Installers who end shielded network cable in patch panels and wall plates need a socket they can wire on site without special tools. They work behind crowded panels, often with dozens of jacks in a row. The product is a shielded RJ45 keystone jack for Category 7 S/FTP cable. It takes a standard patch plug in front and carries the cable's shield through to the plug and the earthed panel. It must hold the cable by itself, with nothing loose to cut or tighten, and the installer must be able to open it again to move a cable.

The jack enters the panel from behind. The front aperture is 14.5 × 16.0 mm. The panel's two holding edges are up to 2.0 mm thick, with their front faces 8.2 mm behind the jack's face. The edge opposite the fixed side lies 19.3 to 19.9 mm from that side of the nose.

The maker is a connector factory. Its presses can't punch a slot narrower than 0.8 of the sheet's thickness.

| Need | Target or limit |
|---|---|
| Volume | 500,000 a year |
| Size, wired and shut | 18 wide, 25 high, 38 mm long at most |
| Mass | 30 g at most |
| Plug | IEC 60603-7, 750 matings, 0.98 N or more per contact |
| Pull on latched plug | 75 N |
| Cable over folded braid | 6.0 to 8.5 mm |
| Wires | 23 to 26 AWG, 1.0 to 1.5 mm over insulation |
| Pull on cable | 50 N |
| Hand force to connect all wires | 70 N at most |
| Finger force to free it from the panel | 25 N at most |
| Proof voltage, wires to shield | 1,000 V DC |
| Near-end crosstalk loss, mated | 54 dB at 100 MHz, 34 dB at 500 MHz |
| Temperature | −10 to 60 °C |

## Design

**Loads and sizes that drive the layout**

Eight wires must be cut into and gripped at once. I allow 20 N a wire, so 160 N in all, from a hand that may give only 70 N. The other loads are 75 N on the plug's latch and 50 N on the cable. Positions below are measured from the plug face.

**1. Two hinged shells drive the wires home**

A bare thumb would need the full 160 N. One hinged lid helps, but not enough. With the lid about 30° open, midway through the cut, fingers on the middle of its label act 7.9 mm from the hinge and its press ribs 4.6 mm from it. That multiplies the force by 1.7. After tilt and friction, one lid would need about 120 N.

Two shells squeezed together share the work, so a pinch of about 60 N should do. They open 85° (upper) and 60° (lower) to admit a wired cap. Each hinge stub is 1.9 mm in diameter and carries about 60 N. With the load 0.63 mm from the shell wall, bending is 60 × 0.63 / (π × 1.9³ / 32) = 56 MPa, while die-cast zinc yields at about 210 MPa.

**2. The castings are the shield**

A folded sheet can over a plastic frame would also shield, but the hook, hinge eyes and cable cradle would then be plastic and couldn't carry the shield from the braid to the panel. I use zinc die castings, nickel plated, for the body, both shells and the cable tongue. A solid zinc block of 33.9 × 16.3 × 19.2 mm, the size over the castings, would weigh about 71 g, so the castings are hollow with walls near 1 mm.

Two bowed phosphor bronze springs, 0.2 mm thick, join the body to the plug's metal sides.

**3. A steel leaf keeps the shells shut**

A plastic catch would slowly lose its preload at 60 °C. A 0.2 mm stainless leaf inside the upper shell snaps two noses into pockets 0.4 mm deep in the lower shell's arms. The noses are set to press 0.5 mm past the pocket floors, which keeps the shells in electrical contact. The noses have square tops to hold against a pull, so reopening takes a small screwdriver.

**4. Two rows of wire contacts and a board**

Eight blades in one row at 2.55 mm pitch would be 7 × 2.55 + 2.0 = 19.9 mm wide, which is over the limit. Two rows of four take 9.7 mm.

The plug's contacts stand at 1.016 mm, so a 1.6 mm four-layer FR4 board fans the paths out. Its copper, which isn't drawn here, must also offset crosstalk.

**5. Blade thickness follows from the thinnest wire**

26 AWG copper is 0.40 mm in diameter and needs a narrower slot. Strip of 0.5 mm allows a slot of 0.40 at best, which doesn't grip. Strip of 0.4 mm allows 0.32, and that is the slot. The blades are tinned phosphor bronze with needles pressed into the board.

The cap's stuffers pass 0.15 mm from each face of a blade, so the wire is pushed close to the cut.

**6. Spring contacts that are wider where they bend**

Each contact is phosphor bronze, 0.45 thick and 0.46 wide, gold over nickel. It runs from the board to a loop near the port's mouth, then back up a 26.5° ramp to a crown. I estimate 1.0 to 2.3 N over the plug's tolerances.

At 2.3 N and 4.6 mm from crown to loop, the stress is 2.3 × 4.6 / (0.62 × 0.45² / 6) = 506 MPa. Left at 0.46 wide, the loop would see about 680 MPa, so it is widened to 0.62. Neighbouring contacts take different routes behind the loop to reduce coupling.

**7. A ratchet that follows the cable**

A cable tie has to be trimmed and a screwed saddle needs a driver. A PA6 arch hinged on the lower shell closes with a thumb. Its six teeth, 5° apart, close the gripping ribs from about 8.2 to 5.3 mm.

A fixed upper jaw would stop the arch at one cable size. The jaw is therefore a sliding tongue with 3.8 mm of travel. A coil spring, 8.0 mm long when free and 7.3 mm at the tongue's lowest point, keeps it on the braid throughout. Ribs 0.3 mm high on tongue and cradle bite into the braid.

**8. Panel hold**

The body has a fixed hook. The opposite latch is part of the plastic block that backs the blades, because it must flex. Its barb is 0.8 mm high and still overlaps an edge at 19.9 mm by 0.5 mm.

By moments about the hook, the latch takes up to 26 N of a 50 N pull on the thinnest cable. Over an arm 10 × 0.7 mm that is 3.7 MPa of tension, plus 28.7 MPa of bending when the furthest edge bears 0.9 mm off the arm's middle.

**Making it at 500,000 a year**

- Body: zinc die casting drawn along the port, with two side slides. The hinge eyes are cast open and staked later.
- Shells: zinc die castings parted at the seam. Slides form the upper's windows and the lower's pockets.
- Tongue: zinc die casting, straight draw.
- Block, cap and carrier: moulded PA6 V0, with slots along the draw where possible and slides for the latch and the necked notches.
- Clamp: moulded PA6, one outline drawn along its pivot and gated away from the toothed strip.
- Contacts, blades and shield springs: progressive stamping, then plating. The contacts' inside bend radius is two thicknesses.
- Catch leaf: blanked and bent on a multi-slide.
- Circuit board: etched, drilled, plated and routed in panels.
- Coil spring: wound from 0.25 mm stainless wire.

**Order of assembly**

1. Press the eight blades into the board.
2. Press the carrier on, slide in the eight contacts and solder them.
3. Push the block over the blades.
4. Slide the shield springs into the body, then push in the insert until its lugs snap into the cheek windows.
5. Stake the catch leaf into the upper shell, then fit the coil spring and tongue and stake them in.
6. Drop both shells into the body's ears and stake the eyes.
7. Snap the clamp on and test.
8. On site: wire the cap, set it on the blades, squeeze the shells shut and close the clamp.

**Check against the brief**

| Target | Verdict |
|---|---|
| Volume | The processes suit it: every piece is cast, moulded, stamped, coiled or etched in panels; cavities and assembly time are still to be worked out |
| Size | Met: 16.3 wide, 22.4 high over the latch, 33.9 long |
| Mass | To be tested; estimated at 23 g |
| Panel fit | Met at the edges: 2.1 mm of room; latch covers 19.3 to 19.9. Not shown for the nose: 14.45 × 15.95 before plating, which leaves 0.03 mm for casting tolerance; the caster must hold that or the nose be made smaller |
| Plug's port | 11.82 × 6.72 at the stop when plated; to be gauged to IEC 60603-7 |
| Shield path | Drawn from braid to plug and panel; resistance to be tested |
| Contact force, 750 matings | To be tested; the lowest estimate, 1.0 N, has almost no margin, so the crowns must stand higher and the loop's stress be worked out again |
| 75 N on plug | Met by calculation: 75 / (1.4 × 2.4) = 22 MPa in shear if one shoulder takes it all; die-cast zinc bears about 210 |
| Cable 6.0 to 8.5 | Met: ribs close from 8.2 to 5.3, so they bite at both ends |
| Wires | Met for size: slot 0.32, notches 1.5 with a 0.9 neck; joint life to be tested |
| 50 N on cable | Latch not shown: its 32 MPa must be set against the strength of moist PA6 V0 at 60 °C, and the arm thickened if that falls short; grip on the braid and hold of the catch leaf to be tested |
| Hand force 70 N | To be tested; estimated at 60 N |
| Panel release 25 N | To be tested; estimated at 10 to 21 N |
| 1,000 V DC | To be tested; the closest cut wire ends are about 0.7 mm from the body's lower hood |
| Crosstalk | Missed: estimated 48 dB at 100 MHz and 29 dB at 500 MHz |
| Temperature | To be tested |
| Opening again | Met, but with a small screwdriver |

The crosstalk shortfall is the main weakness. Closing it needs compensation nearer the contacts' tips, so a small flexible circuit, which the model still lacks, must be added there and measured with a plug in place before the jack is released. It may take some of the contact force, which has almost no margin. The board's copper must be measured and trimmed on first samples, and nothing here supports selling the jack as a Category 7 component. The body's side walls are also only about 0.7 mm thick behind the shield springs, which is the price of fitting springs beside a standard port in a standard nose; the caster must confirm that they fill.

design.py (build123d, millimetres) builds the pieces and their assembly, and ends with product, the parts list, where each made piece names the folder of its shop programs. Its other words: bodies: what moves as one, the first standing still; joins: how the copies of a body hold; joints: a tree, each at 0 in the pose drawn; after: joints that move first; holds_by: the pair that keeps a setting, or hand, or load; flexible: thin and springy; stops: copies that meet at the end of a range; followers: pushed along until they touch; plucks: bent aside at the tip; springs: their two ends; cables: drawn only; order: each copy with the way it comes from, and how far; show: about six seconds of the product at work; stands: false if it is held, hung or bolted down; mounted: what a wall, door or bench holds; set: formed after fitting; comes_out: pulls right out; prop: only held or worked on; pushed: stays until it is moved on; bends: pressed aside as the other moves; part_of: the larger machine; limbs: a latch, tab or flap that bends as part of its piece; yearly: how many are made in a year; spec: the ratings, loads, sizes and flows of such a product; turn: leaves its place by turning; tools: tool points with their payload. Part 1 of 2:

FILE: design.py
"""Shielded tool-free RJ45 keystone jack with a ratchet cable clamp.

Pieces are drawn about the jack's axis: the plug face is y = 0, the cable leaves toward -y, the fixed hook is up.
"""
from math import cos, radians, sin, tan

from build123d import *


AXIS_Z = 12.6
WALL, PLAY = 1.0, 0.1
DRAFT, PORT_DRAFT, SHELL_DRAFT = 0.6, 0.52, 1.0

# Body: keystone nose that passes an opening of 14.5 x 16 when plated, fixed hook, cheeks and their windows
NOSE_W, NOSE_H, EDGE_R = 14.45, 15.95, 0.3
HOOK_W, HOOK_H, HOOK_Y, HOOK_TOE = 8.2, 1.3, -8.2, -5.4
SHOULDER_Y, WAIST_Y, CHEEK_X = -10.3, -11.6, 8.1
BEVEL_Y, CHEEK_Y, CHEEK_Z = -11.2, -15.7, 3.3
WINDOW_Y, WINDOW_L, WINDOW_H = -13.9, 1.3, 4.7

# RJ45 port to IEC 60603-7 and the hollow behind it
PORT_W, PORT_H, PORT_TOP, PORT_Y = 12.0, 6.9, 3.9, -8.6   # at the mouth: draft and plating leave 11.82 x 6.72 at the stop
KEY_W, KEY_H, TAB_W, TAB_H, CATCH_Y = 6.3, 1.4, 4.06, 2.8, -2.4
PITCH = 1.016
ROOM_X, ROOM_Z, SEAT_X, SEAT_Z, SHELF_Y = 5.95, 7.1, 6.6, 4.5, -10.0
GROOVE_X, GROOVE_Z, LEDGE_X, LEDGE_Z, SILL_Y, SILL_Z = 6.54, 0.5, 4.6, -3.9, -1.75, -3.6

# Hinges: each bears about 60 N as the wires are driven home; the stubs drop into the ears, whose lips are then staked over them
HINGE_Y, HINGE_Z, STUB_D, EYE_D, LIP_GAP = -14.5, 6.9, 1.9, 2.0, 1.3
FITTED, UPPER_OPEN, LOWER_OPEN = 50, 85, 60
EYE_X, EAR_X, EAR_Y, EAR_Z, HOOD_Y = ROOM_X - PLAY, 6.95, -17.1, 8.0, -16.5
STOP_LUG = [(-13.5, -EAR_Z), (-13.5, -8.6), (-12.9, -8.95), (-11.6, -EAR_Z)]   # the lower shell's floor opens against it

# Shells. The upper shuts against the cheeks, so that a load on the cable can't swing the pair down
SHELL_X, SHELL_Z, SEAM, SIDE_T, CHEEK_GAP = 8.15, 9.3, 0.02, 0.95, 0.15
NOSE_Y, ROOF_Y, BACK_Y, SCARF = -13.4, -15.5, -28.2, 1.4
ROOF_Z = SHELL_Z - WALL
RIDGE_W, RIDGE_H, RIDGE_Y = 15.2, 0.55, -17.4
LABEL_W, LABEL_L, LABEL_Y, LABEL_DEPTH = 13.0, 7.4, -22.4, 0.2
ARM_X, ARM_Y, ARM_TOP, HEEL_Y, HEEL_Z = 5.2, -29.5, 6.9, -28.6, -7.5
ARM_FRONT, ARM_RAMP, HEM_Z = BACK_Y - PLAY, 0.7, 0.8   # the arms' ramps, and the blunt lower edge of the upper's back
RIB_X, RIB_FOOT_X, RIB_T, POST_X, STAKE_H = 5.2, 3.8, 1.7, 6.4, 0.6   # press ribs, the tongue's guide posts and staked stops

# Catch: a leaf inside the upper shell, whose square-topped noses snap into pockets in the arms; a small screwdriver beside each arm frees them.
# It presses each pocket's floor with 1.4 N (1 N with all play taken up), which keeps hinges, cheeks and catch in contact and so bonds the shield
LEAF_T, LEAF_R, LEAF_Y, LEAF_TOP, LEAF_NOTCH = 0.2, 0.8, -26.96, 7.8, 0.8
CATCH_X, CATCH_LOW, CATCH_TOP, CATCH_RAMP, POCKET, PRELOAD = 6.1, 2.6, 4.0, 0.55, 0.4, 0.5
CATCH_TIP = ARM_FRONT - POCKET - PRELOAD

# Cable neck, and the cable in it
NECK_Y, FLANGE_T, FLANGE_X, FLANGE_Z = -33.9, 0.85, 7.55, -6.6
ENTRY_R, ENTRY_Z, SADDLE_X, SADDLE_Z, SADDLE_T = 4.75, 0.25, 3.0, -0.85, 0.9
GRIP_Y, GRIP_H, GRIP_ARC = (-32.8, -31.2, -29.6), 0.3, 70   # cross ribs on saddle and tongue
PIVOT_X, PIVOT_Z, PIVOT_D = -6.2, -0.7, 1.4
PAWL_X, PAWL_Z, PAWL_W, PAWL_T, PAWL_RAKE, BAR_Z = 6.35, -1.1, 0.55, 0.35, 0.2, -2.2   # its underside is raked
CABLE_D, BRAID_D, BRAID_Y, CABLE_Y, WEAVE = 7.5, 8.2, -41.4, -56.0, 2.0
CABLE_Z = SADDLE_Z - ENTRY_R + GRIP_H + BRAID_D / 2

# Tongue: it slides to suit cables of 5.5 to 9 over the folded braid (the six teeth close the ribs from 8.2 to 5.3)
TONGUE_Z, TONGUE_T, TONGUE_R, CROWN_R = CABLE_Z + BRAID_D / 2 + GRIP_H, 0.8, 4.5, 4.3
TONGUE_Y, COLLAR_X, TONGUE_UP, TONGUE_DOWN = -22.1, 3.6, 0.8, 3.0
SLIDER_X, SLIDER_Y, SLIDER_T = 7.0, -25.8, 1.0
SLIDER_Z = STAKE_H + TONGUE_DOWN
SPRING_Y, SPRING_D, SPRING_WIRE, SPRING_FREE, PEG_D = -23.45, 2.4, 0.25, 8.0, 1.7
SPRING_Z = TONGUE_Z + TONGUE_T
SPRING_L = ROOF_Z - SPRING_Z

# Ratchet clamp, about its eye; angles in degrees. The teeth are raked, so that the cable's push draws them into the pawl
CLAMP_T, CLAMP_Y, CLAMP_POSE, EYE_MOUTH = 3.2, -32.85, 16, 1.15
TEETH, TOOTH_FIRST, TOOTH_STEP, TOOTH_RAKE, TOOTH_ROOT, TIP_R, ROOT_R = 6, 0.6, 5, 1.2, 2.4, 13.0, 12.5
CLAMP_SHUT, CLAMP_CLEAR, CLAMP_OPEN = 45, -110, -224

# Board, spring contacts, their carrier and the shield springs
BOARD_Y, BOARD_T, TAIL = -11.4, 1.6, 0.4
BOARD_BACK = BOARD_Y - BOARD_T
CORE_X, SIDE_X, SIDE_Z, CORE_Z = ROOM_X - 2 * PLAY, SEAT_X - 2 * PLAY, SEAT_Z - 2 * PLAY, ROOM_Z - 2 * PLAY
CONTACT_W, CONTACT_T, CONTACT_R = 0.46, 0.45, 0.9
CONTACT_SLOPE, CONTACT_REACH, CONTACT_TIP = 26.5, 3.9, 2.2   # a ramp, a crown that stands 0.3 to 0.5 into a plug's blade (1.0 to 2.3 N), and a level tip in the comb
LOOP_W, LOOP_LEG, LOOP_ARM, BARB_L = 0.62, 0.8, 0.8, 0.6   # wider at the loop, where the bending is greatest, and at a barb that holds it for soldering
LEG_Z, LOOP_Y, RISER_Y, LOW_SLOPE, HIGH_SLOPE = -6.0, -3.4, -10.5, 22, 4   # neighbours' legs part behind the loop, which halves their crosstalk
TAIL_LOW, TAIL_HIGH, TAIL_HOLE = -3.05, -1.35, 0.75
CONTACTS = [((n - 3.5) * PITCH, TAIL_HIGH if n % 2 else TAIL_LOW) for n in range(8)]   # pins 1 to 8
TRAY_Z, COMB_Y, COMB_BACK, COMB_TOP, SLIT_W = LEG_Z - CONTACT_T / 2, PORT_Y, -10.6, 1.7, CONTACT_W + PLAY
CARRIER_X = CORE_X - PLAY
DOWELS, DOWEL_D = [(5.1, -3.3), (-5.1, -3.3)], 1.0
FINGER_T, FINGER_W, FINGER_R, ANCHOR_W, ANCHOR_L = 0.2, 2.2, 0.4, 3.1, 2.4
FINGER_PATH = [(6.41, BOARD_Y + 0.05), (6.41, -8.6), (5.78, -4.0), (6.12, -1.3)]   # middle line in x, y; a bow, whose tip slides on the groove's floor behind the port's wall
WING_X, WING_Y, WING_H, CRUSH = FINGER_PATH[0][0] - FINGER_T / 2, COMB_Y - 0.3, 0.6, 0.2

# IDC contacts to IEC 60352-4 for 23 to 26 AWG, pressed into the board; their block and the wire cap, for cores of 1.0 to 1.5
BLADE_T, BLADE_W, BLADE_L, BLADE_SLOT, BLADE_CUT = 0.4, 2.0, 6.85, 0.32, 5.0   # strip of 0.5 takes no slot narrow enough for 26 AWG
BLADE_PITCH, ROW_Z, SHANK_W, NEEDLE_W, NEEDLE_EYE, BLADE_HOLE = 2.55, 4.6, 1.3, 1.0, (0.45, 1.0), 0.9
BLADES = [((n - 1.5) * BLADE_PITCH, z) for z in (-ROW_Z, ROW_Z) for n in range(4)]
BLADE_PINS = [1, 2, 7, 8, 5, 4, 3, 6]
BASE_Y, BLOCK_Y, BAR_W, BLOCK_WALL = -14.8, -20.0, 2.2, 1.2
LUG, LUG_Y, SNAP_Z, SNAP_ROOT = 0.6, WINDOW_Y + 0.15, 2.15, -18.6
CORE_D, NOTCH_D, NOTCH_NECK, STUFFER_W, STUFFER_Y = 1.4, 1.5, 0.9, 1.3, -18.8
WIRE_Y = STUFFER_Y + NOTCH_D / 2
CAP_X, CAP_Z, CAP_FRONT, CAP_BACK, FRAME_X, PAIRS_D, PAIRS_Z = 6.9, 6.9, -16.6, -22.0, 5.1, 6.8, 2.3
CAP_INNER, CAP_OUTER = ROW_Z - BAR_W / 2 - PLAY, ROW_Z + BAR_W / 2 + PLAY   # the cap's walls beside a row of blades
POLE_X, POLE_H = PAIRS_D / 2 + WALL, 1.6   # the cap's key: upside down, its pole meets the block's 3.6 short of home
PRESS_RIB_Y = CAP_BACK - SEAM   # these ribs cam the cap home as the shells shut

LATCH_W, LATCH_T, LATCH_Z, LATCH_BARB, LATCH_PRESS = 10.0, 0.7, NOSE_H / 2 - 19.6, 0.8, 13
LATCH_ROOT, LATCH_NECK, LATCH_PAD_Z = (-16.3, -12.8), -14.3, -12.5   # a stiff stem and an arm in line with the barb: a pull barely lifts it
LATCH_RAMP = [(-5.8, -11.6, 2.0), (-4.5, -10.3), (-4.85, -9.95)]   # steep at the tip, which an edge 19.3 from the hook passes, and shallow at the barb
LATCH_GAP, FLOOR_Y = 4.0, -17.6   # the stem passes the shield as two legs


def across(y):
    """The x, z plane at y; it faces the cable."""
    return Plane.XZ.offset(-y)


def rect(u0, u1, v0, v1):
    return [(u0, v0), (u1, v0), (u1, v1), (u0, v1)]


def mirrored(half):
    """An outline that is symmetric about u = 0."""
    return half + [(-u, *rest) for u, *rest in reversed(half)]


def polar(r, angle):
    return r * cos(radians(angle)), r * sin(radians(angle))


def lean(height):
    """How far a shell's drafted wall leans over that height."""
    return abs(height) * tan(radians(SHELL_DRAFT))


def pad(plane, outline, amount, taper=0, mode=Mode.ADD, both=False):
    """One feature: sketches an outline, whose corners (u, v, r) are rounded, extrudes it and drafts its sides."""
    with BuildPart() as feature:
        with BuildSketch(plane) as sketch:
            Polygon(*[p[:2] for p in outline], align=None)
            for u, v, r in (p for p in outline if len(p) == 3):
                fillet(sketch.vertices().sort_by_distance((u, v))[0], r)
        extrude(amount=amount, dir=plane.z_dir, both=both)
        if taper:
            draft(feature.faces() - feature.faces().filter_by(plane), plane, taper if amount > 0 else -taper)
    add(feature.part, mode=mode)


def port_room():
    """The RJ45 opening, with the two slots for the plug's latch."""
    with BuildPart() as room:
        pad(across(0), rect(-PORT_W / 2, PORT_W / 2, PORT_TOP - PORT_H, PORT_TOP), -PORT_Y, PORT_DRAFT)
        for width, height in ((KEY_W, KEY_H), (TAB_W, TAB_H)):
            pad(across(0), rect(-width / 2, width / 2, 0, PORT_TOP + height), -CATCH_Y)
    return room.part


def insert_room():
    """The body's hollow, open to the rear: room for the carrier, seat for the board, stepped grooves for the shield springs."""
    with BuildPart() as room:
        pad(across(EAR_Y), rect(-ROOM_X, ROOM_X, -ROOM_Z, ROOM_Z), EAR_Y + WALL, DRAFT)
        pad(across(EAR_Y), rect(-SEAT_X, SEAT_X, -SEAT_Z, SEAT_Z), EAR_Y - BOARD_Y, DRAFT)
        for half, length in ((ANCHOR_W / 2 + 0.05, ANCHOR_L + PLAY), (FINGER_W / 2 + 0.15, -WALL - BOARD_Y)):
            pad(across(BOARD_Y), rect(-GROOVE_X, GROOVE_X, GROOVE_Z - half, GROOVE_Z + half), -length, DRAFT)
    return room.part


def make_body(staked=True):
    top = NOSE_H / 2
    with BuildPart() as body:
        nose = [(*p, EDGE_R) for p in rect(-NOSE_W / 2, NOSE_W / 2, -top, top)]
        pad(across(HOOK_Y), nose, HOOK_Y, PORT_DRAFT)
        pad(across(HOOK_Y), nose, HOOK_Y - CHEEK_Y, DRAFT)
        # Raised cheeks, whose front ends stop on the panel
        rim = [(CHEEK_Y, top - PLAY), (SHOULDER_Y, top - PLAY), (SHOULDER_Y, 6.2), (WAIST_Y, 4.1)]
        pad(Plane.YZ, rim + [(y, -z) for y, z in reversed(rim)], CHEEK_X, both=True)
        # Bevels and ears for the shells; hoods tie the ears and close the shield, the lower one slotted for the latch's legs
        for s, hood in ((1, HOOD_Y), (-1, EAR_Y)):
            pad(Plane.YZ, [(BEVEL_Y, s * top), (CHEEK_Y, s * CHEEK_Z), (CHEEK_Y, s * top)], CHEEK_X, mode=Mode.SUBTRACT, both=True)
            ear = [(BEVEL_Y, s * SEAT_Z), (EAR_Y, s * SEAT_Z, 1.8), (EAR_Y, s * EAR_Z, 1.0), (BEVEL_Y, s * EAR_Z)]
            for side in (1, -1):
                pad(Plane.YZ.offset(side * EAR_X), ear, side * (EYE_X - EAR_X))
            pad(across(SHOULDER_Y), rect(-ROOM_X, ROOM_X, s * HINGE_Z, s * (top - PLAY / 2)), SHOULDER_Y - hood, DRAFT)
        for s in (1, -1):
            pad(Plane.YZ.offset(s * EAR_X), STOP_LUG, s * (EYE_X - EAR_X))
            slot = rect(s * (LATCH_GAP / 2 - 0.2), s * (LATCH_W / 2 + 0.2), -NOSE_H, -HINGE_Z)
            pad(across(EAR_Y), slot, EAR_Y - LATCH_ROOT[1] - 0.2, DRAFT, Mode.SUBTRACT)
        add(insert_room(), mode=Mode.SUBTRACT)
        # Catch wall, sill 0.7 clear of the contacts, shelves and ledges that guide and stop the plug
        for z0, z1, y in ((PORT_TOP - PLAY, ROOM_Z, CATCH_Y), (SILL_Z, PORT_TOP - PORT_H + PLAY, SILL_Y)):
            pad(across(-WALL), rect(-ROOM_X, ROOM_X, z0, z1), -y - WALL)
        for s in (1, -1):
            pad(across(-WALL), rect(s * KEY_W / 2, s * GROOVE_X, COMB_TOP + 0.3, PORT_TOP + WALL), -SHELF_Y - WALL, DRAFT)
            pad(across(-WALL), rect(s * LEDGE_X, s * GROOVE_X, LEDGE_Z, PORT_TOP - PORT_H + 2 * PLAY), -PORT_Y - WALL - PLAY, DRAFT)
        add(port_room(), mode=Mode.SUBTRACT)
        # Windows for the block's lugs, hinge eyes and their mouths
        for side in (1, -1):
            with BuildSketch(Plane.YZ.offset(side * EYE_X)):
                with Locations((WINDOW_Y + WINDOW_L / 2, 0)):
                    Rectangle(WINDOW_L, WINDOW_H)
                with Locations((HINGE_Y, HINGE_Z), (HINGE_Y, -HINGE_Z)):
                    Circle(EYE_D / 2)
                with Locations((HINGE_Y, EAR_Z), (HINGE_Y, -EAR_Z)):
                    Rectangle(LIP_GAP if staked else EYE_D, 2 * (EAR_Z - HINGE_Z))
            extrude(amount=side * CHEEK_X, mode=Mode.SUBTRACT)
        # Fixed keystone hook and its ramp
        pad(Plane.XY.offset(top - PLAY), mirrored([(HOOK_W / 2, HOOK_TOE), (HOOK_W / 2, HOOK_Y, 0.5)]), HOOK_H + PLAY)
        pad(Plane.YZ, [(HOOK_TOE, top), (HOOK_TOE, top + HOOK_H), (HOOK_Y + 0.6, top + HOOK_H)], HOOK_W, mode=Mode.SUBTRACT, both=True)
    return body.part


def shell_section(s, x=SHELL_X, corner=()):
    """The drafted section of the upper (s = 1) or lower (s = -1) shell, x to each side at the seam."""
    return mirrored([(x, 0), (x - lean(SHELL_Z), s * SHELL_Z, *corner)])


def shell_room(s):
    """A shell's hollow, as far as its roof reaches."""
    back = BACK_Y + WALL
    corner = [(back + lean(ROOF_Z), ROOF_Z, 0.4)] if s > 0 else [(back + lean(HEEL_Z), HEEL_Z + 0.3), (back + 1.1, -ROOF_Z)]
    with BuildPart() as room:
        pad(across(NOSE_Y), shell_section(s, SHELL_X - SIDE_T), NOSE_Y - BACK_Y)
        pad(Plane.YZ, [(NOSE_Y, 0), (back, 0), *corner, (NOSE_Y, s * ROOF_Z)], SHELL_X, mode=Mode.INTERSECT, both=True)
    return room.part


def cable_entry():
    with BuildPart() as entry:
        with BuildSketch(across(NECK_Y)):
            with Locations((0, (ENTRY_Z + SADDLE_Z) / 2)):
                SlotCenterToCenter(ENTRY_Z - SADDLE_Z, 2 * ENTRY_R, rotation=90)
        extrude(amount=NECK_Y - BACK_Y - 1.3 * WALL)
    return entry.part


def grip_ribs(radius):
    """Cross ribs that bite into the braid, under the crown of a seat of that radius."""
    with BuildPart() as ribs:
        with BuildSketch(Plane.YZ.rotated((0, -GRIP_ARC / 2, 0))):
            with Locations(*[(y, radius) for y in GRIP_Y]):
                RegularPolygon(GRIP_H, 6, major_radius=False)
        revolve(axis=Axis.Y, revolution_arc=GRIP_ARC)
    return ribs.part


def trough(s, back, cheek_gap, rib_back):
    """What both shells share: walls, press ribs and hinge stubs. back: the side's outline at the cable end."""
    edge = CHEEK_Y - cheek_gap
    front = [(edge, s * SEAM), (edge, s * (CHEEK_Z + 0.05)), (NOSE_Y, s * 6.05), (NOSE_Y, s * 8.05), (ROOF_Y, s * SHELL_Z)]
    inner, in_wall = SHELL_X - SIDE_T - lean(HINGE_Z), SHELL_X - SIDE_T / 2
    with BuildPart() as shell:
        pad(across(NOSE_Y), shell_section(s, corner=[EDGE_R]), NOSE_Y - ARM_Y)
        pad(Plane.YZ, front + back, SHELL_X, mode=Mode.INTERSECT, both=True)
        add(shell_room(s), mode=Mode.SUBTRACT)
        pad(Plane.XY.offset(s * HINGE_Z), rect(-inner, inner, ROOF_Y, NOSE_Y), s * SHELL_Z, mode=Mode.SUBTRACT)
        with BuildPart():
            pad(Plane.XY.offset(s * ROOF_Z), rect(-in_wall, in_wall, rib_back, PRESS_RIB_Y), s * (SEAM - ROOF_Z), SHELL_DRAFT)
            pad(across(CAP_BACK), mirrored([(RIB_X, 0), (RIB_FOOT_X, s * ROOF_Z)]), CAP_BACK - BACK_Y, mode=Mode.SUBTRACT)
        for side in (1, -1):
            with BuildSketch(Plane.YZ.offset(side * ROOM_X)):
                with Locations((HINGE_Y, s * HINGE_Z)):
                    Circle(STUB_D / 2)
            extrude(amount=side * (in_wall - ROOM_X))
    return shell.part


def catch_windows():
    """The noses' way through the upper shell's back, open to the cable entry for the screwdriver."""
    with BuildPart() as windows:
        pad(across(BACK_Y), rect(-CATCH_X - 0.65, CATCH_X + 0.65, CATCH_LOW - 0.04, CATCH_TOP + PLAY), -WALL - 0.15)
    return windows.part


def catch_pockets():
    with BuildPart() as pockets:
        for s in (1, -1):
            pad(across(ARM_FRONT), rect(s * (CATCH_X - 0.4), s * (CATCH_X + 0.7), CATCH_LOW - PLAY, CATCH_TOP + 0.06), POCKET)
    return pockets.part


def make_upper_shell(staked=True):
    guide_y, rim_x = SLIDER_Y + SLIDER_T + PLAY, SHELL_X - SIDE_T
    with BuildPart() as shell:
        add(trough(1, [(BACK_Y, SHELL_Z, 1.0), (BACK_Y, SCARF), (BACK_Y + SCARF, SEAM)], SEAM, guide_y))
        add(cable_entry(), mode=Mode.SUBTRACT)
        pad(Plane.XY, rect(-rim_x, rim_x, BACK_Y, BACK_Y + SCARF), HEM_Z, SHELL_DRAFT, Mode.SUBTRACT)
        # Ridge with sloping ends, and the label's recess
        with BuildPart():
            ridge = [(RIDGE_Y, SHELL_Z), (RIDGE_Y + 1.1, SHELL_Z + RIDGE_H, 0.6), (ROOF_Y, SHELL_Z + RIDGE_H, EDGE_R), (ROOF_Y, SHELL_Z)]
            pad(Plane.YZ, ridge, RIDGE_W / 2, both=True)
            pad(across(ROOF_Y), mirrored([(RIDGE_W / 2, SHELL_Z), (RIDGE_W / 2 - WALL, SHELL_Z + WALL)]), ROOF_Y - RIDGE_Y, mode=Mode.INTERSECT)
        with BuildSketch(Plane.XY.offset(SHELL_Z)):
            with Locations((0, LABEL_Y)):
                RectangleRounded(LABEL_W, LABEL_L, 0.5)
        extrude(amount=-LABEL_DEPTH, mode=Mode.SUBTRACT)
        # Spring peg, corner posts behind the tongue's slider and a lug for the leaf's notch
        with Locations((0, SPRING_Y, ROOF_Z)):
            Cylinder(PEG_D / 2, WALL, align=(Align.CENTER, Align.CENTER, Align.MAX))
        for s in (1, -1):
            pad(Plane.XY.offset(ROOF_Z), rect(s * POST_X, s * (rim_x + 0.4), BACK_Y + 0.7, SLIDER_Y - PLAY), HEM_Z - ROOF_Z, DRAFT)
        lug, head = LEAF_NOTCH / 2 - SEAM, (LEAF_Y + LEAF_T / 2, LEAF_Y + 0.6)
        pad(Plane.XY.offset(ROOF_Z), rect(-lug, lug, BACK_Y + 0.7, head[1]), LEAF_TOP - LEAF_NOTCH + SEAM - ROOF_Z)
        add(catch_windows(), mode=Mode.SUBTRACT)
        # The lug is staked over the leaf, and the ribs' ends under the slider
        if staked:
            pad(Plane.XY.offset(LEAF_TOP), rect(-LEAF_NOTCH, LEAF_NOTCH, *head), SEAM - LEAF_NOTCH)
            for s in (1, -1):
                pad(Plane.XY.offset(SEAM), rect(s * (RIB_X + 0.4), s * SLIDER_X, guide_y - 0.5, guide_y + 0.3), STAKE_H - SEAM)
    return shell.part

def make_lower_shell():
    heel, rim_x, notch = [(HEEL_Y + 1.7, -SHELL_Z, 0.5), (HEEL_Y, HEEL_Z, 0.5)], SHELL_X - SIDE_T, LATCH_W / 2 + 0.3
    with BuildPart() as shell:
        add(trough(-1, heel + [(HEEL_Y - PLAY, -4.1), (ARM_Y, PAWL_Z), (ARM_Y, -SEAM)], CHEEK_GAP, PRESS_RIB_Y - RIB_T))
        # The back lies sunk between two rims, up to the roots of the arms
        sunk = [(BACK_Y + lean(SHELL_Z), -SHELL_Z), (BACK_Y, -2.6), (ARM_Y, PAWL_Z), (ARM_Y, -SHELL_Z)]
        pad(Plane.YZ, sunk, rim_x, mode=Mode.SUBTRACT, both=True)
        pad(across(BACK_Y), rect(-ARM_X, ARM_X, -2.6, 0), BACK_Y - ARM_Y, mode=Mode.SUBTRACT)
        # The floor ends at the body's hood, with a bevel that clears the panel latch as the shell opens
        floor = [(NOSE_Y, -ROOF_Z), (FLOOR_Y, -ROOF_Z), (FLOOR_Y, -ROOF_Z - 0.5), (FLOOR_Y - 1.4, -SHELL_Z), (NOSE_Y, -SHELL_Z)]
        pad(Plane.YZ, floor, notch, mode=Mode.SUBTRACT, both=True)
        # Two arms with the catch's pockets; their tops are ramped, so that the shells shut in either order
        with BuildPart() as arms:
            face = [(ARM_X, -SEAM), (SHELL_X, -SEAM), (SHELL_X - lean(ARM_TOP), ARM_TOP, 1.3), (ARM_X + lean(ARM_TOP), ARM_TOP, 1.3)]
            pad(across(ARM_Y), face, ARM_Y - BACK_Y - SCARF)
            side = [(ARM_Y, -SEAM), (ARM_Y + lean(ARM_TOP + SEAM), ARM_TOP), (ARM_FRONT - ARM_RAMP, ARM_TOP), (ARM_FRONT, ARM_TOP - 1.3 * ARM_RAMP),
                    (ARM_FRONT, SCARF), (ARM_FRONT + SCARF, -SEAM)]
            pad(Plane.YZ, side, SHELL_X, mode=Mode.INTERSECT)
            pad(Plane.XY.offset(-SEAM), rect(0, rim_x, BACK_Y + WALL, NOSE_Y), WALL, mode=Mode.SUBTRACT)
            fillet(arms.faces().sort_by(Axis.Y)[0].edges().sort_by(Axis.Z)[1:], 0.15)
            mirror(about=Plane.YZ)
        add(catch_pockets(), mode=Mode.SUBTRACT)
        # Cradle: end flange, ribbed saddle, the clamp's pivot and the pawl for its teeth
        with BuildPart():
            pad(across(NECK_Y), mirrored([(FLANGE_X, -SEAM, 0.55), (FLANGE_X, FLANGE_Z, 5.9)]), -FLANGE_T)
            pad(Plane.XY.offset(PIVOT_Z), rect(-SHELL_X, SHELL_X, NECK_Y, NECK_Y + FLANGE_T), FLANGE_Z, DRAFT, Mode.INTERSECT)
            pad(across(NECK_Y), mirrored([(FLANGE_X, -SEAM, 0.55), (FLANGE_X, PIVOT_Z)]), -FLANGE_T)
            with BuildSketch(across(NECK_Y + FLANGE_T / 2)):
                with Locations((0, SADDLE_Z)):
                    Circle(ENTRY_R + SADDLE_T)
                Rectangle(2 * SADDLE_X, -FLANGE_Z, align=(Align.CENTER, Align.MAX), mode=Mode.INTERSECT)
            extrude(amount=NECK_Y - BACK_Y)
            with BuildSketch(across(NECK_Y + FLANGE_T / 2)):
                with Locations((PIVOT_X, PIVOT_Z)):
                    Circle(PIVOT_D / 2 - 0.04)
            extrude(amount=NECK_Y - ARM_Y - FLANGE_T / 2)
            pawl = [(PAWL_X, PAWL_Z), (PAWL_X + PAWL_W, PAWL_Z + PAWL_RAKE), (PAWL_X + PAWL_W, BAR_Z), (FLANGE_X, BAR_Z, 0.3),
                    (FLANGE_X, -SEAM, 0.55), (FLANGE_X - 0.6, -SEAM), (PAWL_X, PAWL_Z + PAWL_T)]
            pad(across(NECK_Y + FLANGE_T / 2), pawl, NECK_Y - BACK_Y)
        add(cable_entry(), mode=Mode.SUBTRACT)
        add(Pos(0, 0, SADDLE_Z) * Rot(0, 180, 0) * grip_ribs(ENTRY_R))
    return shell.part


LEAF_PATH = mirrored([(CATCH_X, CATCH_TIP), (CATCH_X, LEAF_Y)])   # middle line in x, y


def leaf_outline(end):
    """The leaf's two tapered arms in x, z, arched over the cable entry; end: the outline's last points at +x."""
    notch = [(LEAF_NOTCH / 2, LEAF_TOP), (LEAF_NOTCH / 2, LEAF_TOP - LEAF_NOTCH)]
    return mirrored([(1.0, 5.1), (2.6, 4.4), (4.4, CATCH_LOW, 0.5), *end, (4.8, CATCH_TOP, 0.5), (1.2, LEAF_TOP), *notch])


def make_catch_spring():
    with BuildPart() as leaf:
        with BuildSketch():
            with BuildLine():
                FilletPolyline(*LEAF_PATH, radius=LEAF_R + LEAF_T / 2)
            trace(line_width=LEAF_T)
        extrude(amount=LEAF_TOP)
        pad(across(SLIDER_Y), leaf_outline([(SHELL_X, CATCH_LOW), (SHELL_X, CATCH_TOP)]), SLIDER_Y - ARM_Y, mode=Mode.INTERSECT)
        ramp = [(CATCH_TIP, CATCH_LOW), (CATCH_TIP + CATCH_RAMP, CATCH_LOW), (CATCH_TIP, CATCH_LOW + 1.5 * CATCH_RAMP)]
        pad(Plane.YZ, ramp, SHELL_X, mode=Mode.SUBTRACT, both=True)
    return leaf.part


def tongue_seat():
    with BuildPart() as seat:
        with BuildSketch(across(NECK_Y)):
            with Locations((0, TONGUE_Z - TONGUE_R)):
                Circle(TONGUE_R)
        extrude(amount=NECK_Y - CAP_BACK)
    return seat.part


def make_tongue():
    with BuildPart() as tongue:
        with BuildSketch(across(NECK_Y)):
            with Locations((0, SPRING_Z - CROWN_R)):
                Circle(CROWN_R)
            Rectangle(2 * SADDLE_X, 2 * SPRING_Z, align=(Align.CENTER, Align.MIN), mode=Mode.INTERSECT)
        extrude(amount=NECK_Y - TONGUE_Y)
        # End flange: it nests in the cradle on a thin cable
        with BuildSketch(across(NECK_Y)) as flange:
            with Locations((0, SPRING_Z + 0.6 - 7)):
                Circle(7)
            with Locations((0, TONGUE_Z - 1.5)):
                Rectangle(2 * (ENTRY_R - PLAY), SPRING_Z, align=(Align.CENTER, Align.MIN), mode=Mode.INTERSECT)
            fillet(flange.vertices(), 0.45)
        extrude(amount=-FLANGE_T)
        # Collar that stiffens the root, slider, gussets and spring seat
        with BuildSketch(across(ARM_Y)):
            with Locations((0, ENTRY_Z - TONGUE_UP)):
                Circle(ENTRY_R - PLAY)
            Rectangle(2 * COLLAR_X, 2 * SPRING_Z, align=(Align.CENTER, Align.MIN), mode=Mode.INTERSECT)
        extrude(amount=ARM_Y - SLIDER_Y - SLIDER_T / 2)
        pad(Plane.XY.offset(SLIDER_Z), rect(-SLIDER_X, SLIDER_X, SLIDER_Y, SLIDER_Y + SLIDER_T), ROOF_Z - TONGUE_UP - SLIDER_Z, DRAFT)
        pad(across(SLIDER_Y), rect(-COLLAR_X, COLLAR_X, 0, SLIDER_Z), -SLIDER_T)
        gusset = [(SLIDER_Y + SLIDER_T / 2, 0), (SLIDER_Y + SLIDER_T / 2, ROOF_Z - TONGUE_UP), (SLIDER_Y + 1.5 * SLIDER_T, ROOF_Z - TONGUE_UP), (TONGUE_Y, SLIDER_Z), (TONGUE_Y, 0)]
        for s in (1, -1):
            pad(Plane.YZ.offset(s * SADDLE_X), gusset, -s * 1.3)
        with Locations((0, SPRING_Y, SPRING_Z)):
            Cylinder(SPRING_D / 2 + PLAY, 0.5, align=(Align.CENTER, Align.CENTER, Align.MAX))
            Cylinder(PEG_D / 2, WALL, align=(Align.CENTER, Align.CENTER, Align.MIN))
        add(tongue_seat(), mode=Mode.SUBTRACT)
        add(Pos(0, 0, TONGUE_Z - TONGUE_R) * grip_ribs(TONGUE_R))
    return tongue.part


def make_tongue_spring():
    with BuildPart() as spring:
        with BuildSketch():
            Circle(SPRING_D / 2)
            Circle(SPRING_D / 2 - SPRING_WIRE, mode=Mode.SUBTRACT)
        extrude(amount=SPRING_L)
    return spring.part


def make_clamp():
    jaw = EYE_MOUTH / 2
    teeth = []
    for n in reversed(range(TEETH)):
        angle = TOOTH_FIRST + n * TOOTH_STEP
        teeth += [polar(ROOT_R, angle), polar(TIP_R, angle + TOOTH_RAKE), polar(TIP_R, angle + TOOTH_RAKE - 1), polar(ROOT_R, angle - TOOTH_ROOT)]
    with BuildPart() as clamp:
        with BuildSketch(Plane.XZ):
            with BuildLine():
                # Eye, back of the arch, knob and release tab
                edge = Polyline((-0.7, -jaw), (0, -jaw), (0, jaw), (-0.7, jaw))
                for middle, end in [((-0.9, 0.85), (-0.7, 1.15)), ((-0.1, 1.4), (0.35, 1.8)), ((2.1, 4.85), (5.1, 6.7)), ((5.5, 7.1), (5.45, 7.8)),
                                    ((6.1, 8.95), (7.05, 8.2)), ((8.1, 7.35), (9.6, 8.05)), ((10.2, 8.6), (10.85, 8.05)), ((10.75, 7.85), (10.6, 7.65)),
                                    ((10.7, 6.7), teeth[0])]:
                    edge = ThreePointArc(edge @ 1, middle, end)
                # Ratchet teeth, nose and the inside of the arch
                edge = Polyline(*teeth[:-1])
                for middle, end in [((12.45, -1.1), (11.55, -1.9)), ((11.2, -1.85), (11.0, -1.55)), ((11.03, -0.7), (11.0, 0.2)), ((6.5, 5.1), (1.75, 0.2)),
                                    ((1.4, -1.05), (0.3, -1.55)), ((-0.2, -1.35), (-0.65, -0.95)), ((-0.75, -0.75), (-0.7, -jaw))]:
                    edge = ThreePointArc(edge @ 1, middle, end)
            make_face()
            Circle(PIVOT_D / 2, mode=Mode.SUBTRACT)
            # Slot that lets the toothed strip give
            with BuildLine():
                edge = Line((9.6, 7.22), (8.85, 6.65))
                for middle, end in [((10.65, 3.8), (11.6, 0.4)), ((11.8, 0.2), (12.0, 0.45)), ((11.4, 3.8), (10.15, 6.6)), ((10.0, 7.08), (9.6, 7.22))]:
                    edge = ThreePointArc(edge @ 1, middle, end)
            make_face(mode=Mode.SUBTRACT)
        extrude(amount=-CLAMP_T)
    return clamp.part


INSERT_OUTLINE = mirrored([(CORE_X, -CORE_Z), (CORE_X, -SIDE_Z, 0.5), (SIDE_X, -SIDE_Z), (SIDE_X, SIDE_Z), (CORE_X, SIDE_Z, 0.5), (CORE_X, CORE_Z)])


def make_board():
    """Lies as on the bench: x across, y up the jack, the blades' side on top."""
    with BuildPart() as board:
        pad(Plane.XY, INSERT_OUTLINE, BOARD_T)
        for places, d in ((CONTACTS, TAIL_HOLE), (BLADES, BLADE_HOLE), (DOWELS, DOWEL_D)):
            with Locations(*places):
                Hole(d / 2)
    return board.part


def contact_steps(tail_z):
    """A spring contact's middle line from the end of its tail: each straight's length, and the turn after it."""
    r, slope = CONTACT_R + CONTACT_T / 2, HIGH_SLOPE if tail_z == TAIL_HIGH else LOW_SLOPE
    (c, s), start = polar(1, slope), BOARD_BACK - TAIL
    spring = [180 - CONTACT_SLOPE + slope, CONTACT_REACH, CONTACT_SLOPE, CONTACT_TIP, 0]
    if tail_z == TAIL_HIGH:
        leg = (LOOP_Y - RISER_Y - r) / c
        steps = [RISER_Y - r - start, -90, tail_z - LEG_Z - 2 * r - leg * s, 90 - slope, leg, *spring]
    else:
        leg = (tail_z - LEG_Z - 2 * r * (1 - c)) / s
        steps = [LOOP_Y - start - 2 * r * s - leg * c, -slope, leg, *spring]
    return list(zip(steps[0::2], steps[1::2]))


def wide_spans(steps, radius):
    """Where the barb and the loop lie along a contact whose bends have that radius, and its whole length."""
    runs = [straight + radius * radians(abs(turn)) for straight, turn in steps]
    loop_end = sum(runs[:-2])
    return [(runs[0] + PLAY, runs[0] + PLAY + BARB_L), (sum(runs[:-3]) + steps[-3][0] - LOOP_LEG, loop_end + LOOP_ARM)], sum(runs)


def spring_contact(tail_z):
    steps, radius = contact_steps(tail_z), CONTACT_R + CONTACT_T / 2
    spans, length = wide_spans(steps, radius)
    with BuildLine() as middle:
        end, way = (BOARD_BACK - TAIL, tail_z), (1, 0)
        for straight, turn in steps:
            edge = PolarLine(end, straight, direction=way)
            if turn:
                edge = JernArc(edge @ 1, edge % 1, radius, turn)
            end, way = edge @ 1, edge % 1
    with BuildPart() as contact:
        for (a, b), width in [((0, length), CONTACT_W), *[(span, LOOP_W) for span in spans]]:
            with BuildSketch(Plane.YZ):
                trace(middle.wire().trim(a / length, b / length).edges(), line_width=CONTACT_T)
            extrude(amount=width / 2, both=True)
    return contact.part


def make_low_contact():
    return spring_contact(TAIL_LOW)


def make_high_contact():
    return spring_contact(TAIL_HIGH)


def comb():
    """The carrier's upright wall, before its slits: it keeps the springs apart and stops the plug."""
    with BuildPart() as wall:
        pad(Plane.XY.offset(TRAY_Z), rect(-CARRIER_X, CARRIER_X, COMB_BACK, COMB_Y), COMB_TOP - TRAY_Z, DRAFT)
    return wall.part


def make_carrier():
    front, rail_z = -WALL - 0.25, LEDGE_Z - 2 * PLAY
    with BuildPart() as carrier:
        # Tray that lies on the body's drafted floor, comb, rails that slide under the body's ledges, and feet on the board
        sole = [(y, SEAM - ROOM_Z + (y - EAR_Y) * tan(radians(DRAFT))) for y in (COMB_BACK, front)]
        pad(Plane.YZ, sole + [(front, TRAY_Z + 0.5), (COMB_BACK, TRAY_Z + 0.5)], CARRIER_X, both=True)
        add(comb())
        for s in (1, -1):
            rail = [(COMB_BACK, -CORE_Z), (front, -CORE_Z), (front, rail_z), (COMB_BACK + WALL, rail_z), (COMB_BACK + WALL, -2.5), (BOARD_Y, -2.5), (BOARD_Y, rail_z), (COMB_BACK, rail_z)]
            pad(Plane.YZ.offset(s * LEDGE_X), rail, s * (CARRIER_X - LEDGE_X))
        # Wings that crush against the shield springs and clamp them in their grooves; square dowels, whose corners crush in the board
        wing = [(WING_X + CRUSH, COMB_BACK), (WING_X + CRUSH, WING_Y - 0.6), (WING_X - PLAY, WING_Y)]
        pad(Plane.XY.offset(GROOVE_Z), mirrored(wing), WING_H / 2, both=True)
        with BuildSketch(across(BOARD_Y)):
            with Locations(*DOWELS):
                RegularPolygon((DOWEL_D + CRUSH) / 2, 4, rotation=45)
        extrude(amount=BOARD_T - PLAY)
        # A slit for each contact, wider at its loop
        for width, length in ((SLIT_W, -BOARD_Y), (LOOP_W + 0.03, LOOP_LEG - LOOP_Y + 0.6)):
            with BuildSketch(across(0)):
                with Locations(*[(x, TRAY_Z) for x, _ in CONTACTS]):
                    Rectangle(width, TAIL_HIGH + SLIT_W / 2 - TRAY_Z, align=(Align.CENTER, Align.MIN))
            extrude(amount=length, mode=Mode.SUBTRACT)
    return carrier.part


def make_shield_spring():
    root = FINGER_PATH[0][1]
    with BuildPart() as spring:
        with BuildSketch():
            with BuildLine():
                FilletPolyline(*FINGER_PATH, radius=FINGER_R + FINGER_T / 2)
            trace(line_width=FINGER_T)
        extrude(amount=ANCHOR_W, both=True)
        half = [(ANCHOR_W / 2, root), (ANCHOR_W / 2, root + ANCHOR_L), (FINGER_W / 2, root + ANCHOR_L), (FINGER_W / 2, 0)]
        pad(Plane.ZY, mirrored(half), -NOSE_W, mode=Mode.INTERSECT)
    return spring.part


# Half of a blade: press-fit needle, shank, prong, and its two-stage lead-in, which cuts the insulation and then flattens the copper, to the foot of the slot
BLADE_SIDE = [(0.22, BOARD_T + PLAY), (NEEDLE_W / 2, NEEDLE_EYE[1]), (NEEDLE_W / 2, NEEDLE_EYE[0]), (NEEDLE_W / 2 - PLAY, 0), (SHANK_W / 2, 0), (SHANK_W / 2, -0.6),
              (BLADE_W / 2, -1.0), (BLADE_W / 2, 0.3 - BLADE_L), (BLADE_W / 2 - 0.15, -BLADE_L)]
BLADE_MOUTH = [(BLADE_W / 2 - 0.4, -BLADE_L), (0.3, 0.4 - BLADE_L), (BLADE_SLOT / 2, 0.8 - BLADE_L), (BLADE_SLOT / 2, BLADE_CUT - BLADE_L, 0.15)]


def make_idc_contact():
    with BuildPart() as blade:
        pad(Plane.XY, mirrored(BLADE_SIDE + BLADE_MOUTH), BLADE_T / 2, both=True)
        with BuildSketch():
            with Locations((0, sum(NEEDLE_EYE) / 2)):
                SlotCenterToCenter(NEEDLE_EYE[1] - NEEDLE_EYE[0], BLADE_SLOT, rotation=90)
        extrude(amount=BLADE_T, both=True, mode=Mode.SUBTRACT)
    return blade.part


def block_slots():
    """What passes through the block from the board's side: a funnelled slot for each blade, and a slit beside each snap arm.
    A slot ends 0.05 from the prongs' tips, and so backs them up within their spring."""
    with BuildPart() as slots:
        for x, z in BLADES:
            w, t = BLADE_W / 2 + 0.125, BLADE_T / 2 + 0.14
            pad(across(BOARD_BACK), rect(x - w, x + w, z - t, z + t), BOARD_BACK - BLOCK_Y, DRAFT)
            pad(Plane.YZ.offset(x), [(BOARD_BACK, z - 2 * t), (BOARD_BACK, z + 2 * t), (BOARD_BACK - WALL, z)], BLADE_W / 2, both=True)
        for s, k in ((1, 1), (1, -1), (-1, 1), (-1, -1)):
            pad(across(BOARD_BACK), rect(s * POLE_X, s * CHEEK_X, k * SNAP_Z, k * (SIDE_Z - BLOCK_WALL + PLAY)), BOARD_BACK - SNAP_ROOT, DRAFT)
    return slots.part


def latch_gap():
    """Between the latch's legs, where a strip of the body's hood passes."""
    with BuildPart() as gap:
        pad(across(LATCH_ROOT[1]), rect(-LATCH_GAP / 2, LATCH_GAP / 2, -EAR_Z - 0.2, -CORE_Z + PLAY / 2), LATCH_ROOT[1] - LATCH_ROOT[0], DRAFT)
        pad(across(LATCH_ROOT[0]), rect(-LATCH_GAP / 2, LATCH_GAP / 2, -SHELL_Z, -EAR_Z), LATCH_ROOT[0] - LATCH_NECK + 0.6)
    return gap.part

def make_idc_block():
    with BuildPart() as block:
        pad(across(BOARD_BACK), INSERT_OUTLINE, BOARD_BACK - BASE_Y)
        for s in (1, -1):
            pad(across(BASE_Y), rect(-CORE_X, CORE_X, s * (ROW_Z - BAR_W / 2), s * (ROW_Z + BAR_W / 2)), BASE_Y - BLOCK_Y, DRAFT)
            # Side wall; its middle is a snap arm with a lug for the cheek's window
            pad(across(BASE_Y), rect(s * (SIDE_X - BLOCK_WALL), s * SIDE_X, -SIDE_Z, SIDE_Z), BASE_Y - BLOCK_Y, DRAFT)
            pad(across(BOARD_BACK), rect(s * POLE_X, s * (SIDE_X - BLOCK_WALL), -SNAP_Z - WALL, SNAP_Z + WALL), BOARD_BACK - BASE_Y, mode=Mode.SUBTRACT)
            lug = [(SIDE_X, BOARD_BACK), (SIDE_X + LUG, LUG_Y + PLAY), (SIDE_X + LUG, LUG_Y), (SIDE_X, LUG_Y)]
            pad(Plane.XY, [(s * x, y) for x, y in lug], SNAP_Z - PLAY, both=True)
        pad(across(BASE_Y), rect(-POLE_X, WALL - POLE_X, -POLE_H / 2, POLE_H / 2), BASE_Y - STUFFER_Y - 0.2, DRAFT)
        # Panel latch: root, stem, finger pad behind the panel, land, barb and ramp
        with BuildPart():
            (back, front), under_hood, pad_y = LATCH_ROOT, -EAR_Z - 0.2, SHOULDER_Y - PLAY
            stem = [(BOARD_BACK, -CORE_Z), (BASE_Y, -CAP_OUTER + 0.3), (back, -CAP_OUTER + 0.3), (back, under_hood), (LATCH_NECK, under_hood - 1.0, 0.6), (LATCH_NECK, -11.0)]
            outer = [(LATCH_NECK - 0.3, LATCH_PAD_Z, 0.4), (pad_y, LATCH_PAD_Z), (pad_y, LATCH_Z), (HOOK_Y, LATCH_Z), (HOOK_Y, LATCH_Z - LATCH_BARB), (HOOK_Y + 0.3, LATCH_Z - LATCH_BARB)]
            inner = [(-6.4, LATCH_Z + LATCH_T), (pad_y - 0.45, LATCH_Z + LATCH_T), (pad_y - 1.2, LATCH_PAD_Z + LATCH_T, 0.6), (LATCH_NECK + LATCH_T, LATCH_PAD_Z + LATCH_T, 0.5)]
            pad(Plane.YZ, stem + outer + LATCH_RAMP + inner + [(front, under_hood)], LATCH_W / 2, PORT_DRAFT)
            mirror(about=Plane.YZ)
        add(latch_gap(), mode=Mode.SUBTRACT)
        # Room for the contacts' tails, the blades, and the wires with a lead-in
        pad(across(BOARD_BACK), rect(-POLE_X, POLE_X, TAIL_LOW - 0.55, TAIL_HIGH + 0.7), TAIL + 0.2, mode=Mode.SUBTRACT)
        add(block_slots(), mode=Mode.SUBTRACT)
        channel = mirrored([(NOTCH_D / 2 + 0.2, BLOCK_Y), (NOTCH_D / 2 + 0.03, BLOCK_Y + 0.4), (NOTCH_D / 2, STUFFER_Y + NOTCH_D)])
        for x, z in BLADES:
            pad(Plane.XY.offset(z), [(x + u, y) for u, y in channel], BAR_W / 2, mode=Mode.SUBTRACT, both=True)
    return block.part


def pairs_hole():
    """The pairs pass through the cap here; the jacket stops behind."""
    with BuildPart() as hole:
        pad(across(CAP_BACK), [(*p, 1.0) for p in rect(-PAIRS_D / 2, PAIRS_D / 2, -PAIRS_Z, PAIRS_Z)], CAP_BACK - STUFFER_Y, -DRAFT)
    return hole.part


def make_wire_cap():
    with BuildPart() as cap:
        pad(across(BLOCK_Y), [(*p, 0.6) for p in rect(-CAP_X, CAP_X, -CAP_Z, CAP_Z)], BLOCK_Y - CAP_BACK)
        pad(Plane.YZ, [(BLOCK_Y, -CAP_Z), (BLOCK_Y, CAP_Z), (CAP_BACK, CAP_Z, 0.4), (CAP_BACK, -CAP_Z, 0.4)], CAP_X, mode=Mode.INTERSECT, both=True)
        # A wall on each side of each row of blades; the inner ones stand on a frame that stiffens the plate
        pad(across(BLOCK_Y), rect(-FRAME_X, FRAME_X, -PAIRS_Z - PLAY, PAIRS_Z + PLAY), BLOCK_Y - STUFFER_Y, DRAFT)
        for s in (1, -1):
            pad(across(BLOCK_Y), rect(-FRAME_X, FRAME_X, s * PAIRS_Z, s * CAP_INNER), BLOCK_Y - WIRE_Y - CORE_D / 2, DRAFT)
            pad(across(BLOCK_Y), rect(PLAY - CARRIER_X, CARRIER_X - PLAY, s * CAP_OUTER, s * CAP_Z), BLOCK_Y - CAP_FRONT, DRAFT)
        add(pairs_hole(), mode=Mode.SUBTRACT)
        # Stuffers enter the block's channels and push each wire 0.15 from either face of its blade
        for x, z in BLADES:
            for s in (1, -1):
                pad(across(BLOCK_Y), rect(x - STUFFER_W / 2, x + STUFFER_W / 2, z + s * (BLADE_T / 2 + 0.15), z + s * BAR_W * 0.6), BLOCK_Y - STUFFER_Y)
        # Notches: open in the inner walls; in the outer ones the wire snaps through a neck
        places = [(x, WIRE_Y) for x, _ in BLADES[:4]]
        with BuildSketch():
            with Locations(*places):
                Rectangle(CORE_D, CAP_FRONT - WIRE_Y, align=(Align.CENTER, Align.MIN))
        extrude(amount=CAP_INNER + PLAY, both=True, mode=Mode.SUBTRACT)
        with BuildSketch():
            with Locations(*places):
                Circle(NOTCH_D / 2)
                Polygon(*mirrored([(NOTCH_NECK / 2, 0), (NOTCH_NECK / 2, 0.9), (NOTCH_D / 2, CAP_FRONT - WIRE_Y)]), align=None)
        extrude(amount=CAP_Z, both=True, mode=Mode.SUBTRACT)
        # The pole, and a sunk arrow that points to the hook's side
        pad(across(STUFFER_Y), rect(POLE_X - WALL + PLAY, POLE_X + PLAY, -POLE_H / 2, POLE_H / 2), STUFFER_Y - BASE_Y + 0.2, DRAFT)
        pad(across(CAP_BACK), [(-1, ROW_Z - 1), (1, ROW_Z - 1), (0, ROW_Z + 1)], -0.2, mode=Mode.SUBTRACT)
    return cap.part


def make_cable():
    with BuildPart() as cable:
        with BuildSketch(across(CAP_BACK)):
            Circle(CABLE_D / 2)
        extrude(amount=CAP_BACK - CABLE_Y)
        # The four foil-wrapped pairs, as one bundle in the cap
        with BuildPart():
            with BuildSketch(across(BLOCK_Y)):
                Circle(PAIRS_D / 2)
            extrude(amount=BLOCK_Y - CAP_BACK)
            add(Pos(0, 0, -CABLE_Z) * pairs_hole(), mode=Mode.INTERSECT)
    return cable.part


def make_braid():
    def sleeve(under):
        with BuildPart() as layer:
            with BuildSketch():
                r0, r1 = CABLE_D / 2, BRAID_D / 2 - under
                Polygon((r0, CAP_BACK), (r0, BRAID_Y), (r1 - 0.2, BRAID_Y), (r1, NECK_Y - 2), (r1, CAP_BACK), align=None)
            revolve(axis=Axis.Y)
        return layer.part

    with BuildPart() as braid:
        add(sleeve(0))
        # The weave: every second crossing lies lower
        for row in range(4):
            with Locations(across(BRAID_Y + (row + 0.3) * WEAVE)):
                with PolarLocations(CABLE_D / 2, 12):
                    Box(2, WEAVE * 0.66, WEAVE * 0.66, rotation=(45, 0, 0), mode=Mode.SUBTRACT)
        add(sleeve(0.08))
    return braid.part


if __name__ == "__main__":
    jack = Pos(0, 0, AXIS_Z)
    low, high, blade, finger = make_low_contact(), make_high_contact(), make_idc_contact(), make_shield_spring()
    assembly = Compound(children=[
        jack * make_body(),  # Body-1
        jack * make_upper_shell(),  # Upper shell-1
        jack * make_lower_shell(),  # Lower shell-1
        jack * make_catch_spring(),  # Catch spring-1
        jack * make_tongue(),  # Tongue-1
        jack * Pos(0, SPRING_Y, SPRING_Z) * make_tongue_spring(),  # Tongue spring-1
        jack * Pos(PIVOT_X, CLAMP_Y, PIVOT_Z) * Rot(0, -CLAMP_POSE, 0) * make_clamp(),  # Ratchet clamp-1
        jack * Pos(0, BOARD_Y, 0) * Rot(90, 0, 0) * make_board(),  # Board-1
        jack * make_carrier(),  # Carrier-1
        *[jack * Pos(x, 0, 0) * low for x, _ in CONTACTS[0::2]],  # Low contact
        *[jack * Pos(x, 0, 0) * high for x, _ in CONTACTS[1::2]],  # High contact
        *[jack * Pos(0, 0, GROOVE_Z) * Rot(0, turn, 0) * finger for turn in (0, 180)],  # Shield spring
        *[jack * Pos(x, BOARD_BACK, z) * blade for x, z in BLADES],  # IDC contact
        jack * make_idc_block(),  # IDC block-1
        jack * make_wire_cap(),  # Wire cap-1
        jack * Pos(0, 0, CABLE_Z) * make_cable(),  # Cable-1
        jack * Pos(0, 0, CABLE_Z) * make_braid(),  # Braid-1
    ])


def at(x, y, z):
    return [x, y, z + AXIS_Z]


def copies(name, count):
    return [f"{name}-{n + 1}" for n in range(count)]


def core(x, z, colour):
    """One of the cable's eight wires: out of the jacket, then across the cap through its blade."""
    s = z / ROW_Z
    return {"d": CORE_D, "finish": f"{colour} plastic", "through": [
        ["cap", at(x * 0.55, BLOCK_Y, s * 0.8), [0, 1, 0]], ["cap", at(x, WIRE_Y, s * 2.4), [0, 0, s]], ["cap", at(x, WIRE_Y, s * (CAP_Z - 0.3)), [0, 0, s]]]}


SPRINGS = copies("Low contact", 4) + copies("High contact", 4)
IDCS, FINGERS = copies("IDC contact", 8), copies("Shield spring", 2)
UPPER_HINGE, LOWER_HINGE, PIVOT = at(0, HINGE_Y, HINGE_Z), at(0, HINGE_Y, -HINGE_Z), at(PIVOT_X, CLAMP_Y, PIVOT_Z)
T568B = {1: "white", 2: "orange", 3: "white", 4: "blue", 5: "white", 6: "green", 7: "white", 8: "brown"}

product = {
    "name": "Shielded RJ45 keystone jack with ratchet cable clamp",
    "yearly": 500000,
    "pieces": {
        "Body": {"folder": "body", "material": "zinc", "finish": "nickel", "set": True},
        "Upper shell": {"folder": "upper_shell", "material": "zinc", "finish": "nickel", "set": True},
        "Lower shell": {"folder": "lower_shell", "material": "zinc", "finish": "nickel"},
        "Catch spring": {"folder": "catch_spring", "material": "stainless spring steel 301", "finish": "stainless steel", "flexible": True},
        "Tongue": {"folder": "tongue", "material": "zinc", "finish": "nickel"},
        "Tongue spring": {"folder": "tongue_spring", "material": "stainless steel 304", "finish": "stainless steel"},
        "Ratchet clamp": {"folder": "clamp", "material": "PA6", "finish": "black plastic"},
        "Board": {"folder": "board", "material": "FR4", "finish": "green plastic"},
        "Carrier": {"folder": "carrier", "material": "PA6 V0", "finish": "black plastic"},
        "Low contact": {"folder": "low_contact", "material": "phosphor bronze", "finish": "gold", "flexible": True},
        "High contact": {"folder": "high_contact", "material": "phosphor bronze", "finish": "gold", "flexible": True},
        "Shield spring": {"folder": "shield_spring", "material": "phosphor bronze", "finish": "nickel", "flexible": True},
        "IDC contact": {"folder": "idc_contact", "material": "phosphor bronze", "finish": "tin"},
        "IDC block": {"folder": "idc_block", "material": "PA6 V0", "finish": "white plastic"},
        "Wire cap": {"folder": "wire_cap", "material": "PA6 V0", "finish": "white plastic"},
        "Cable": {"bought": "S/FTP network cable 7.5, 4 pairs 23 AWG", "material": "TPE", "finish": "#e81c14 plastic", "prop": True},
        "Braid": {"bought": "S/FTP network cable's braid, folded back", "material": "copper", "finish": "tin", "prop": True, "flexible": True},
    },
    "bodies": {"frame": ["Body-1"], "upper": ["Upper shell-1", "Catch spring-1", "Tongue spring-1"], "lower": ["Lower shell-1"], "tongue": ["Tongue-1"],
               "clamp": ["Ratchet clamp-1"], "cap": ["Wire cap-1", "Cable-1", "Braid-1"]},
    "joins": [*[[copy, "Board-1", "solder"] for copy in SPRINGS], *[[copy, "Board-1", "press"] for copy in IDCS + ["Carrier-1"]],
              ["IDC block-1", "Body-1", "snap"], ["Upper shell-1", "Catch spring-1", "stake"]],
    "joints": [
        {"name": "ratchet", "type": "hinge", "on": "lower", "moves": "clamp", "at": PIVOT, "axis": [0, 1, 0], "range": [CLAMP_OPEN, CLAMP_SHUT],
         "holds_by": ["Ratchet clamp-1", "Lower shell-1"]},
        {"name": "lower", "type": "hinge", "on": "frame", "moves": "lower", "at": LOWER_HINGE, "axis": [1, 0, 0], "range": [0, LOWER_OPEN],
         "after": {"ratchet": CLAMP_CLEAR}, "holds_by": ["Catch spring-1", "Lower shell-1"]},
        {"name": "upper", "type": "hinge", "on": "frame", "moves": "upper", "at": UPPER_HINGE, "axis": [-1, 0, 0], "range": [0, UPPER_OPEN],
         "after": {"ratchet": CLAMP_CLEAR, "lower": LOWER_OPEN}, "holds_by": ["Catch spring-1", "Lower shell-1"]},
        {"name": "tongue", "type": "slide", "on": "upper", "moves": "tongue", "at": at(0, SLIDER_Y, SPRING_Z), "axis": [0, 0, -1], "range": [-TONGUE_UP, TONGUE_DOWN]},
        {"name": "cap", "type": "slide", "on": "frame", "moves": "cap", "at": at(0, BLOCK_Y, 0), "axis": [0, -1, 0], "range": [0, 10], "comes_out": True,
         "after": {"ratchet": CLAMP_CLEAR, "lower": LOWER_OPEN, "upper": UPPER_OPEN}},
    ],
    "followers": [{"joint": "tongue", "between": ["Tongue-1", "Ratchet clamp-1"], "pushed": True}],   # its spring lays it on the braid first
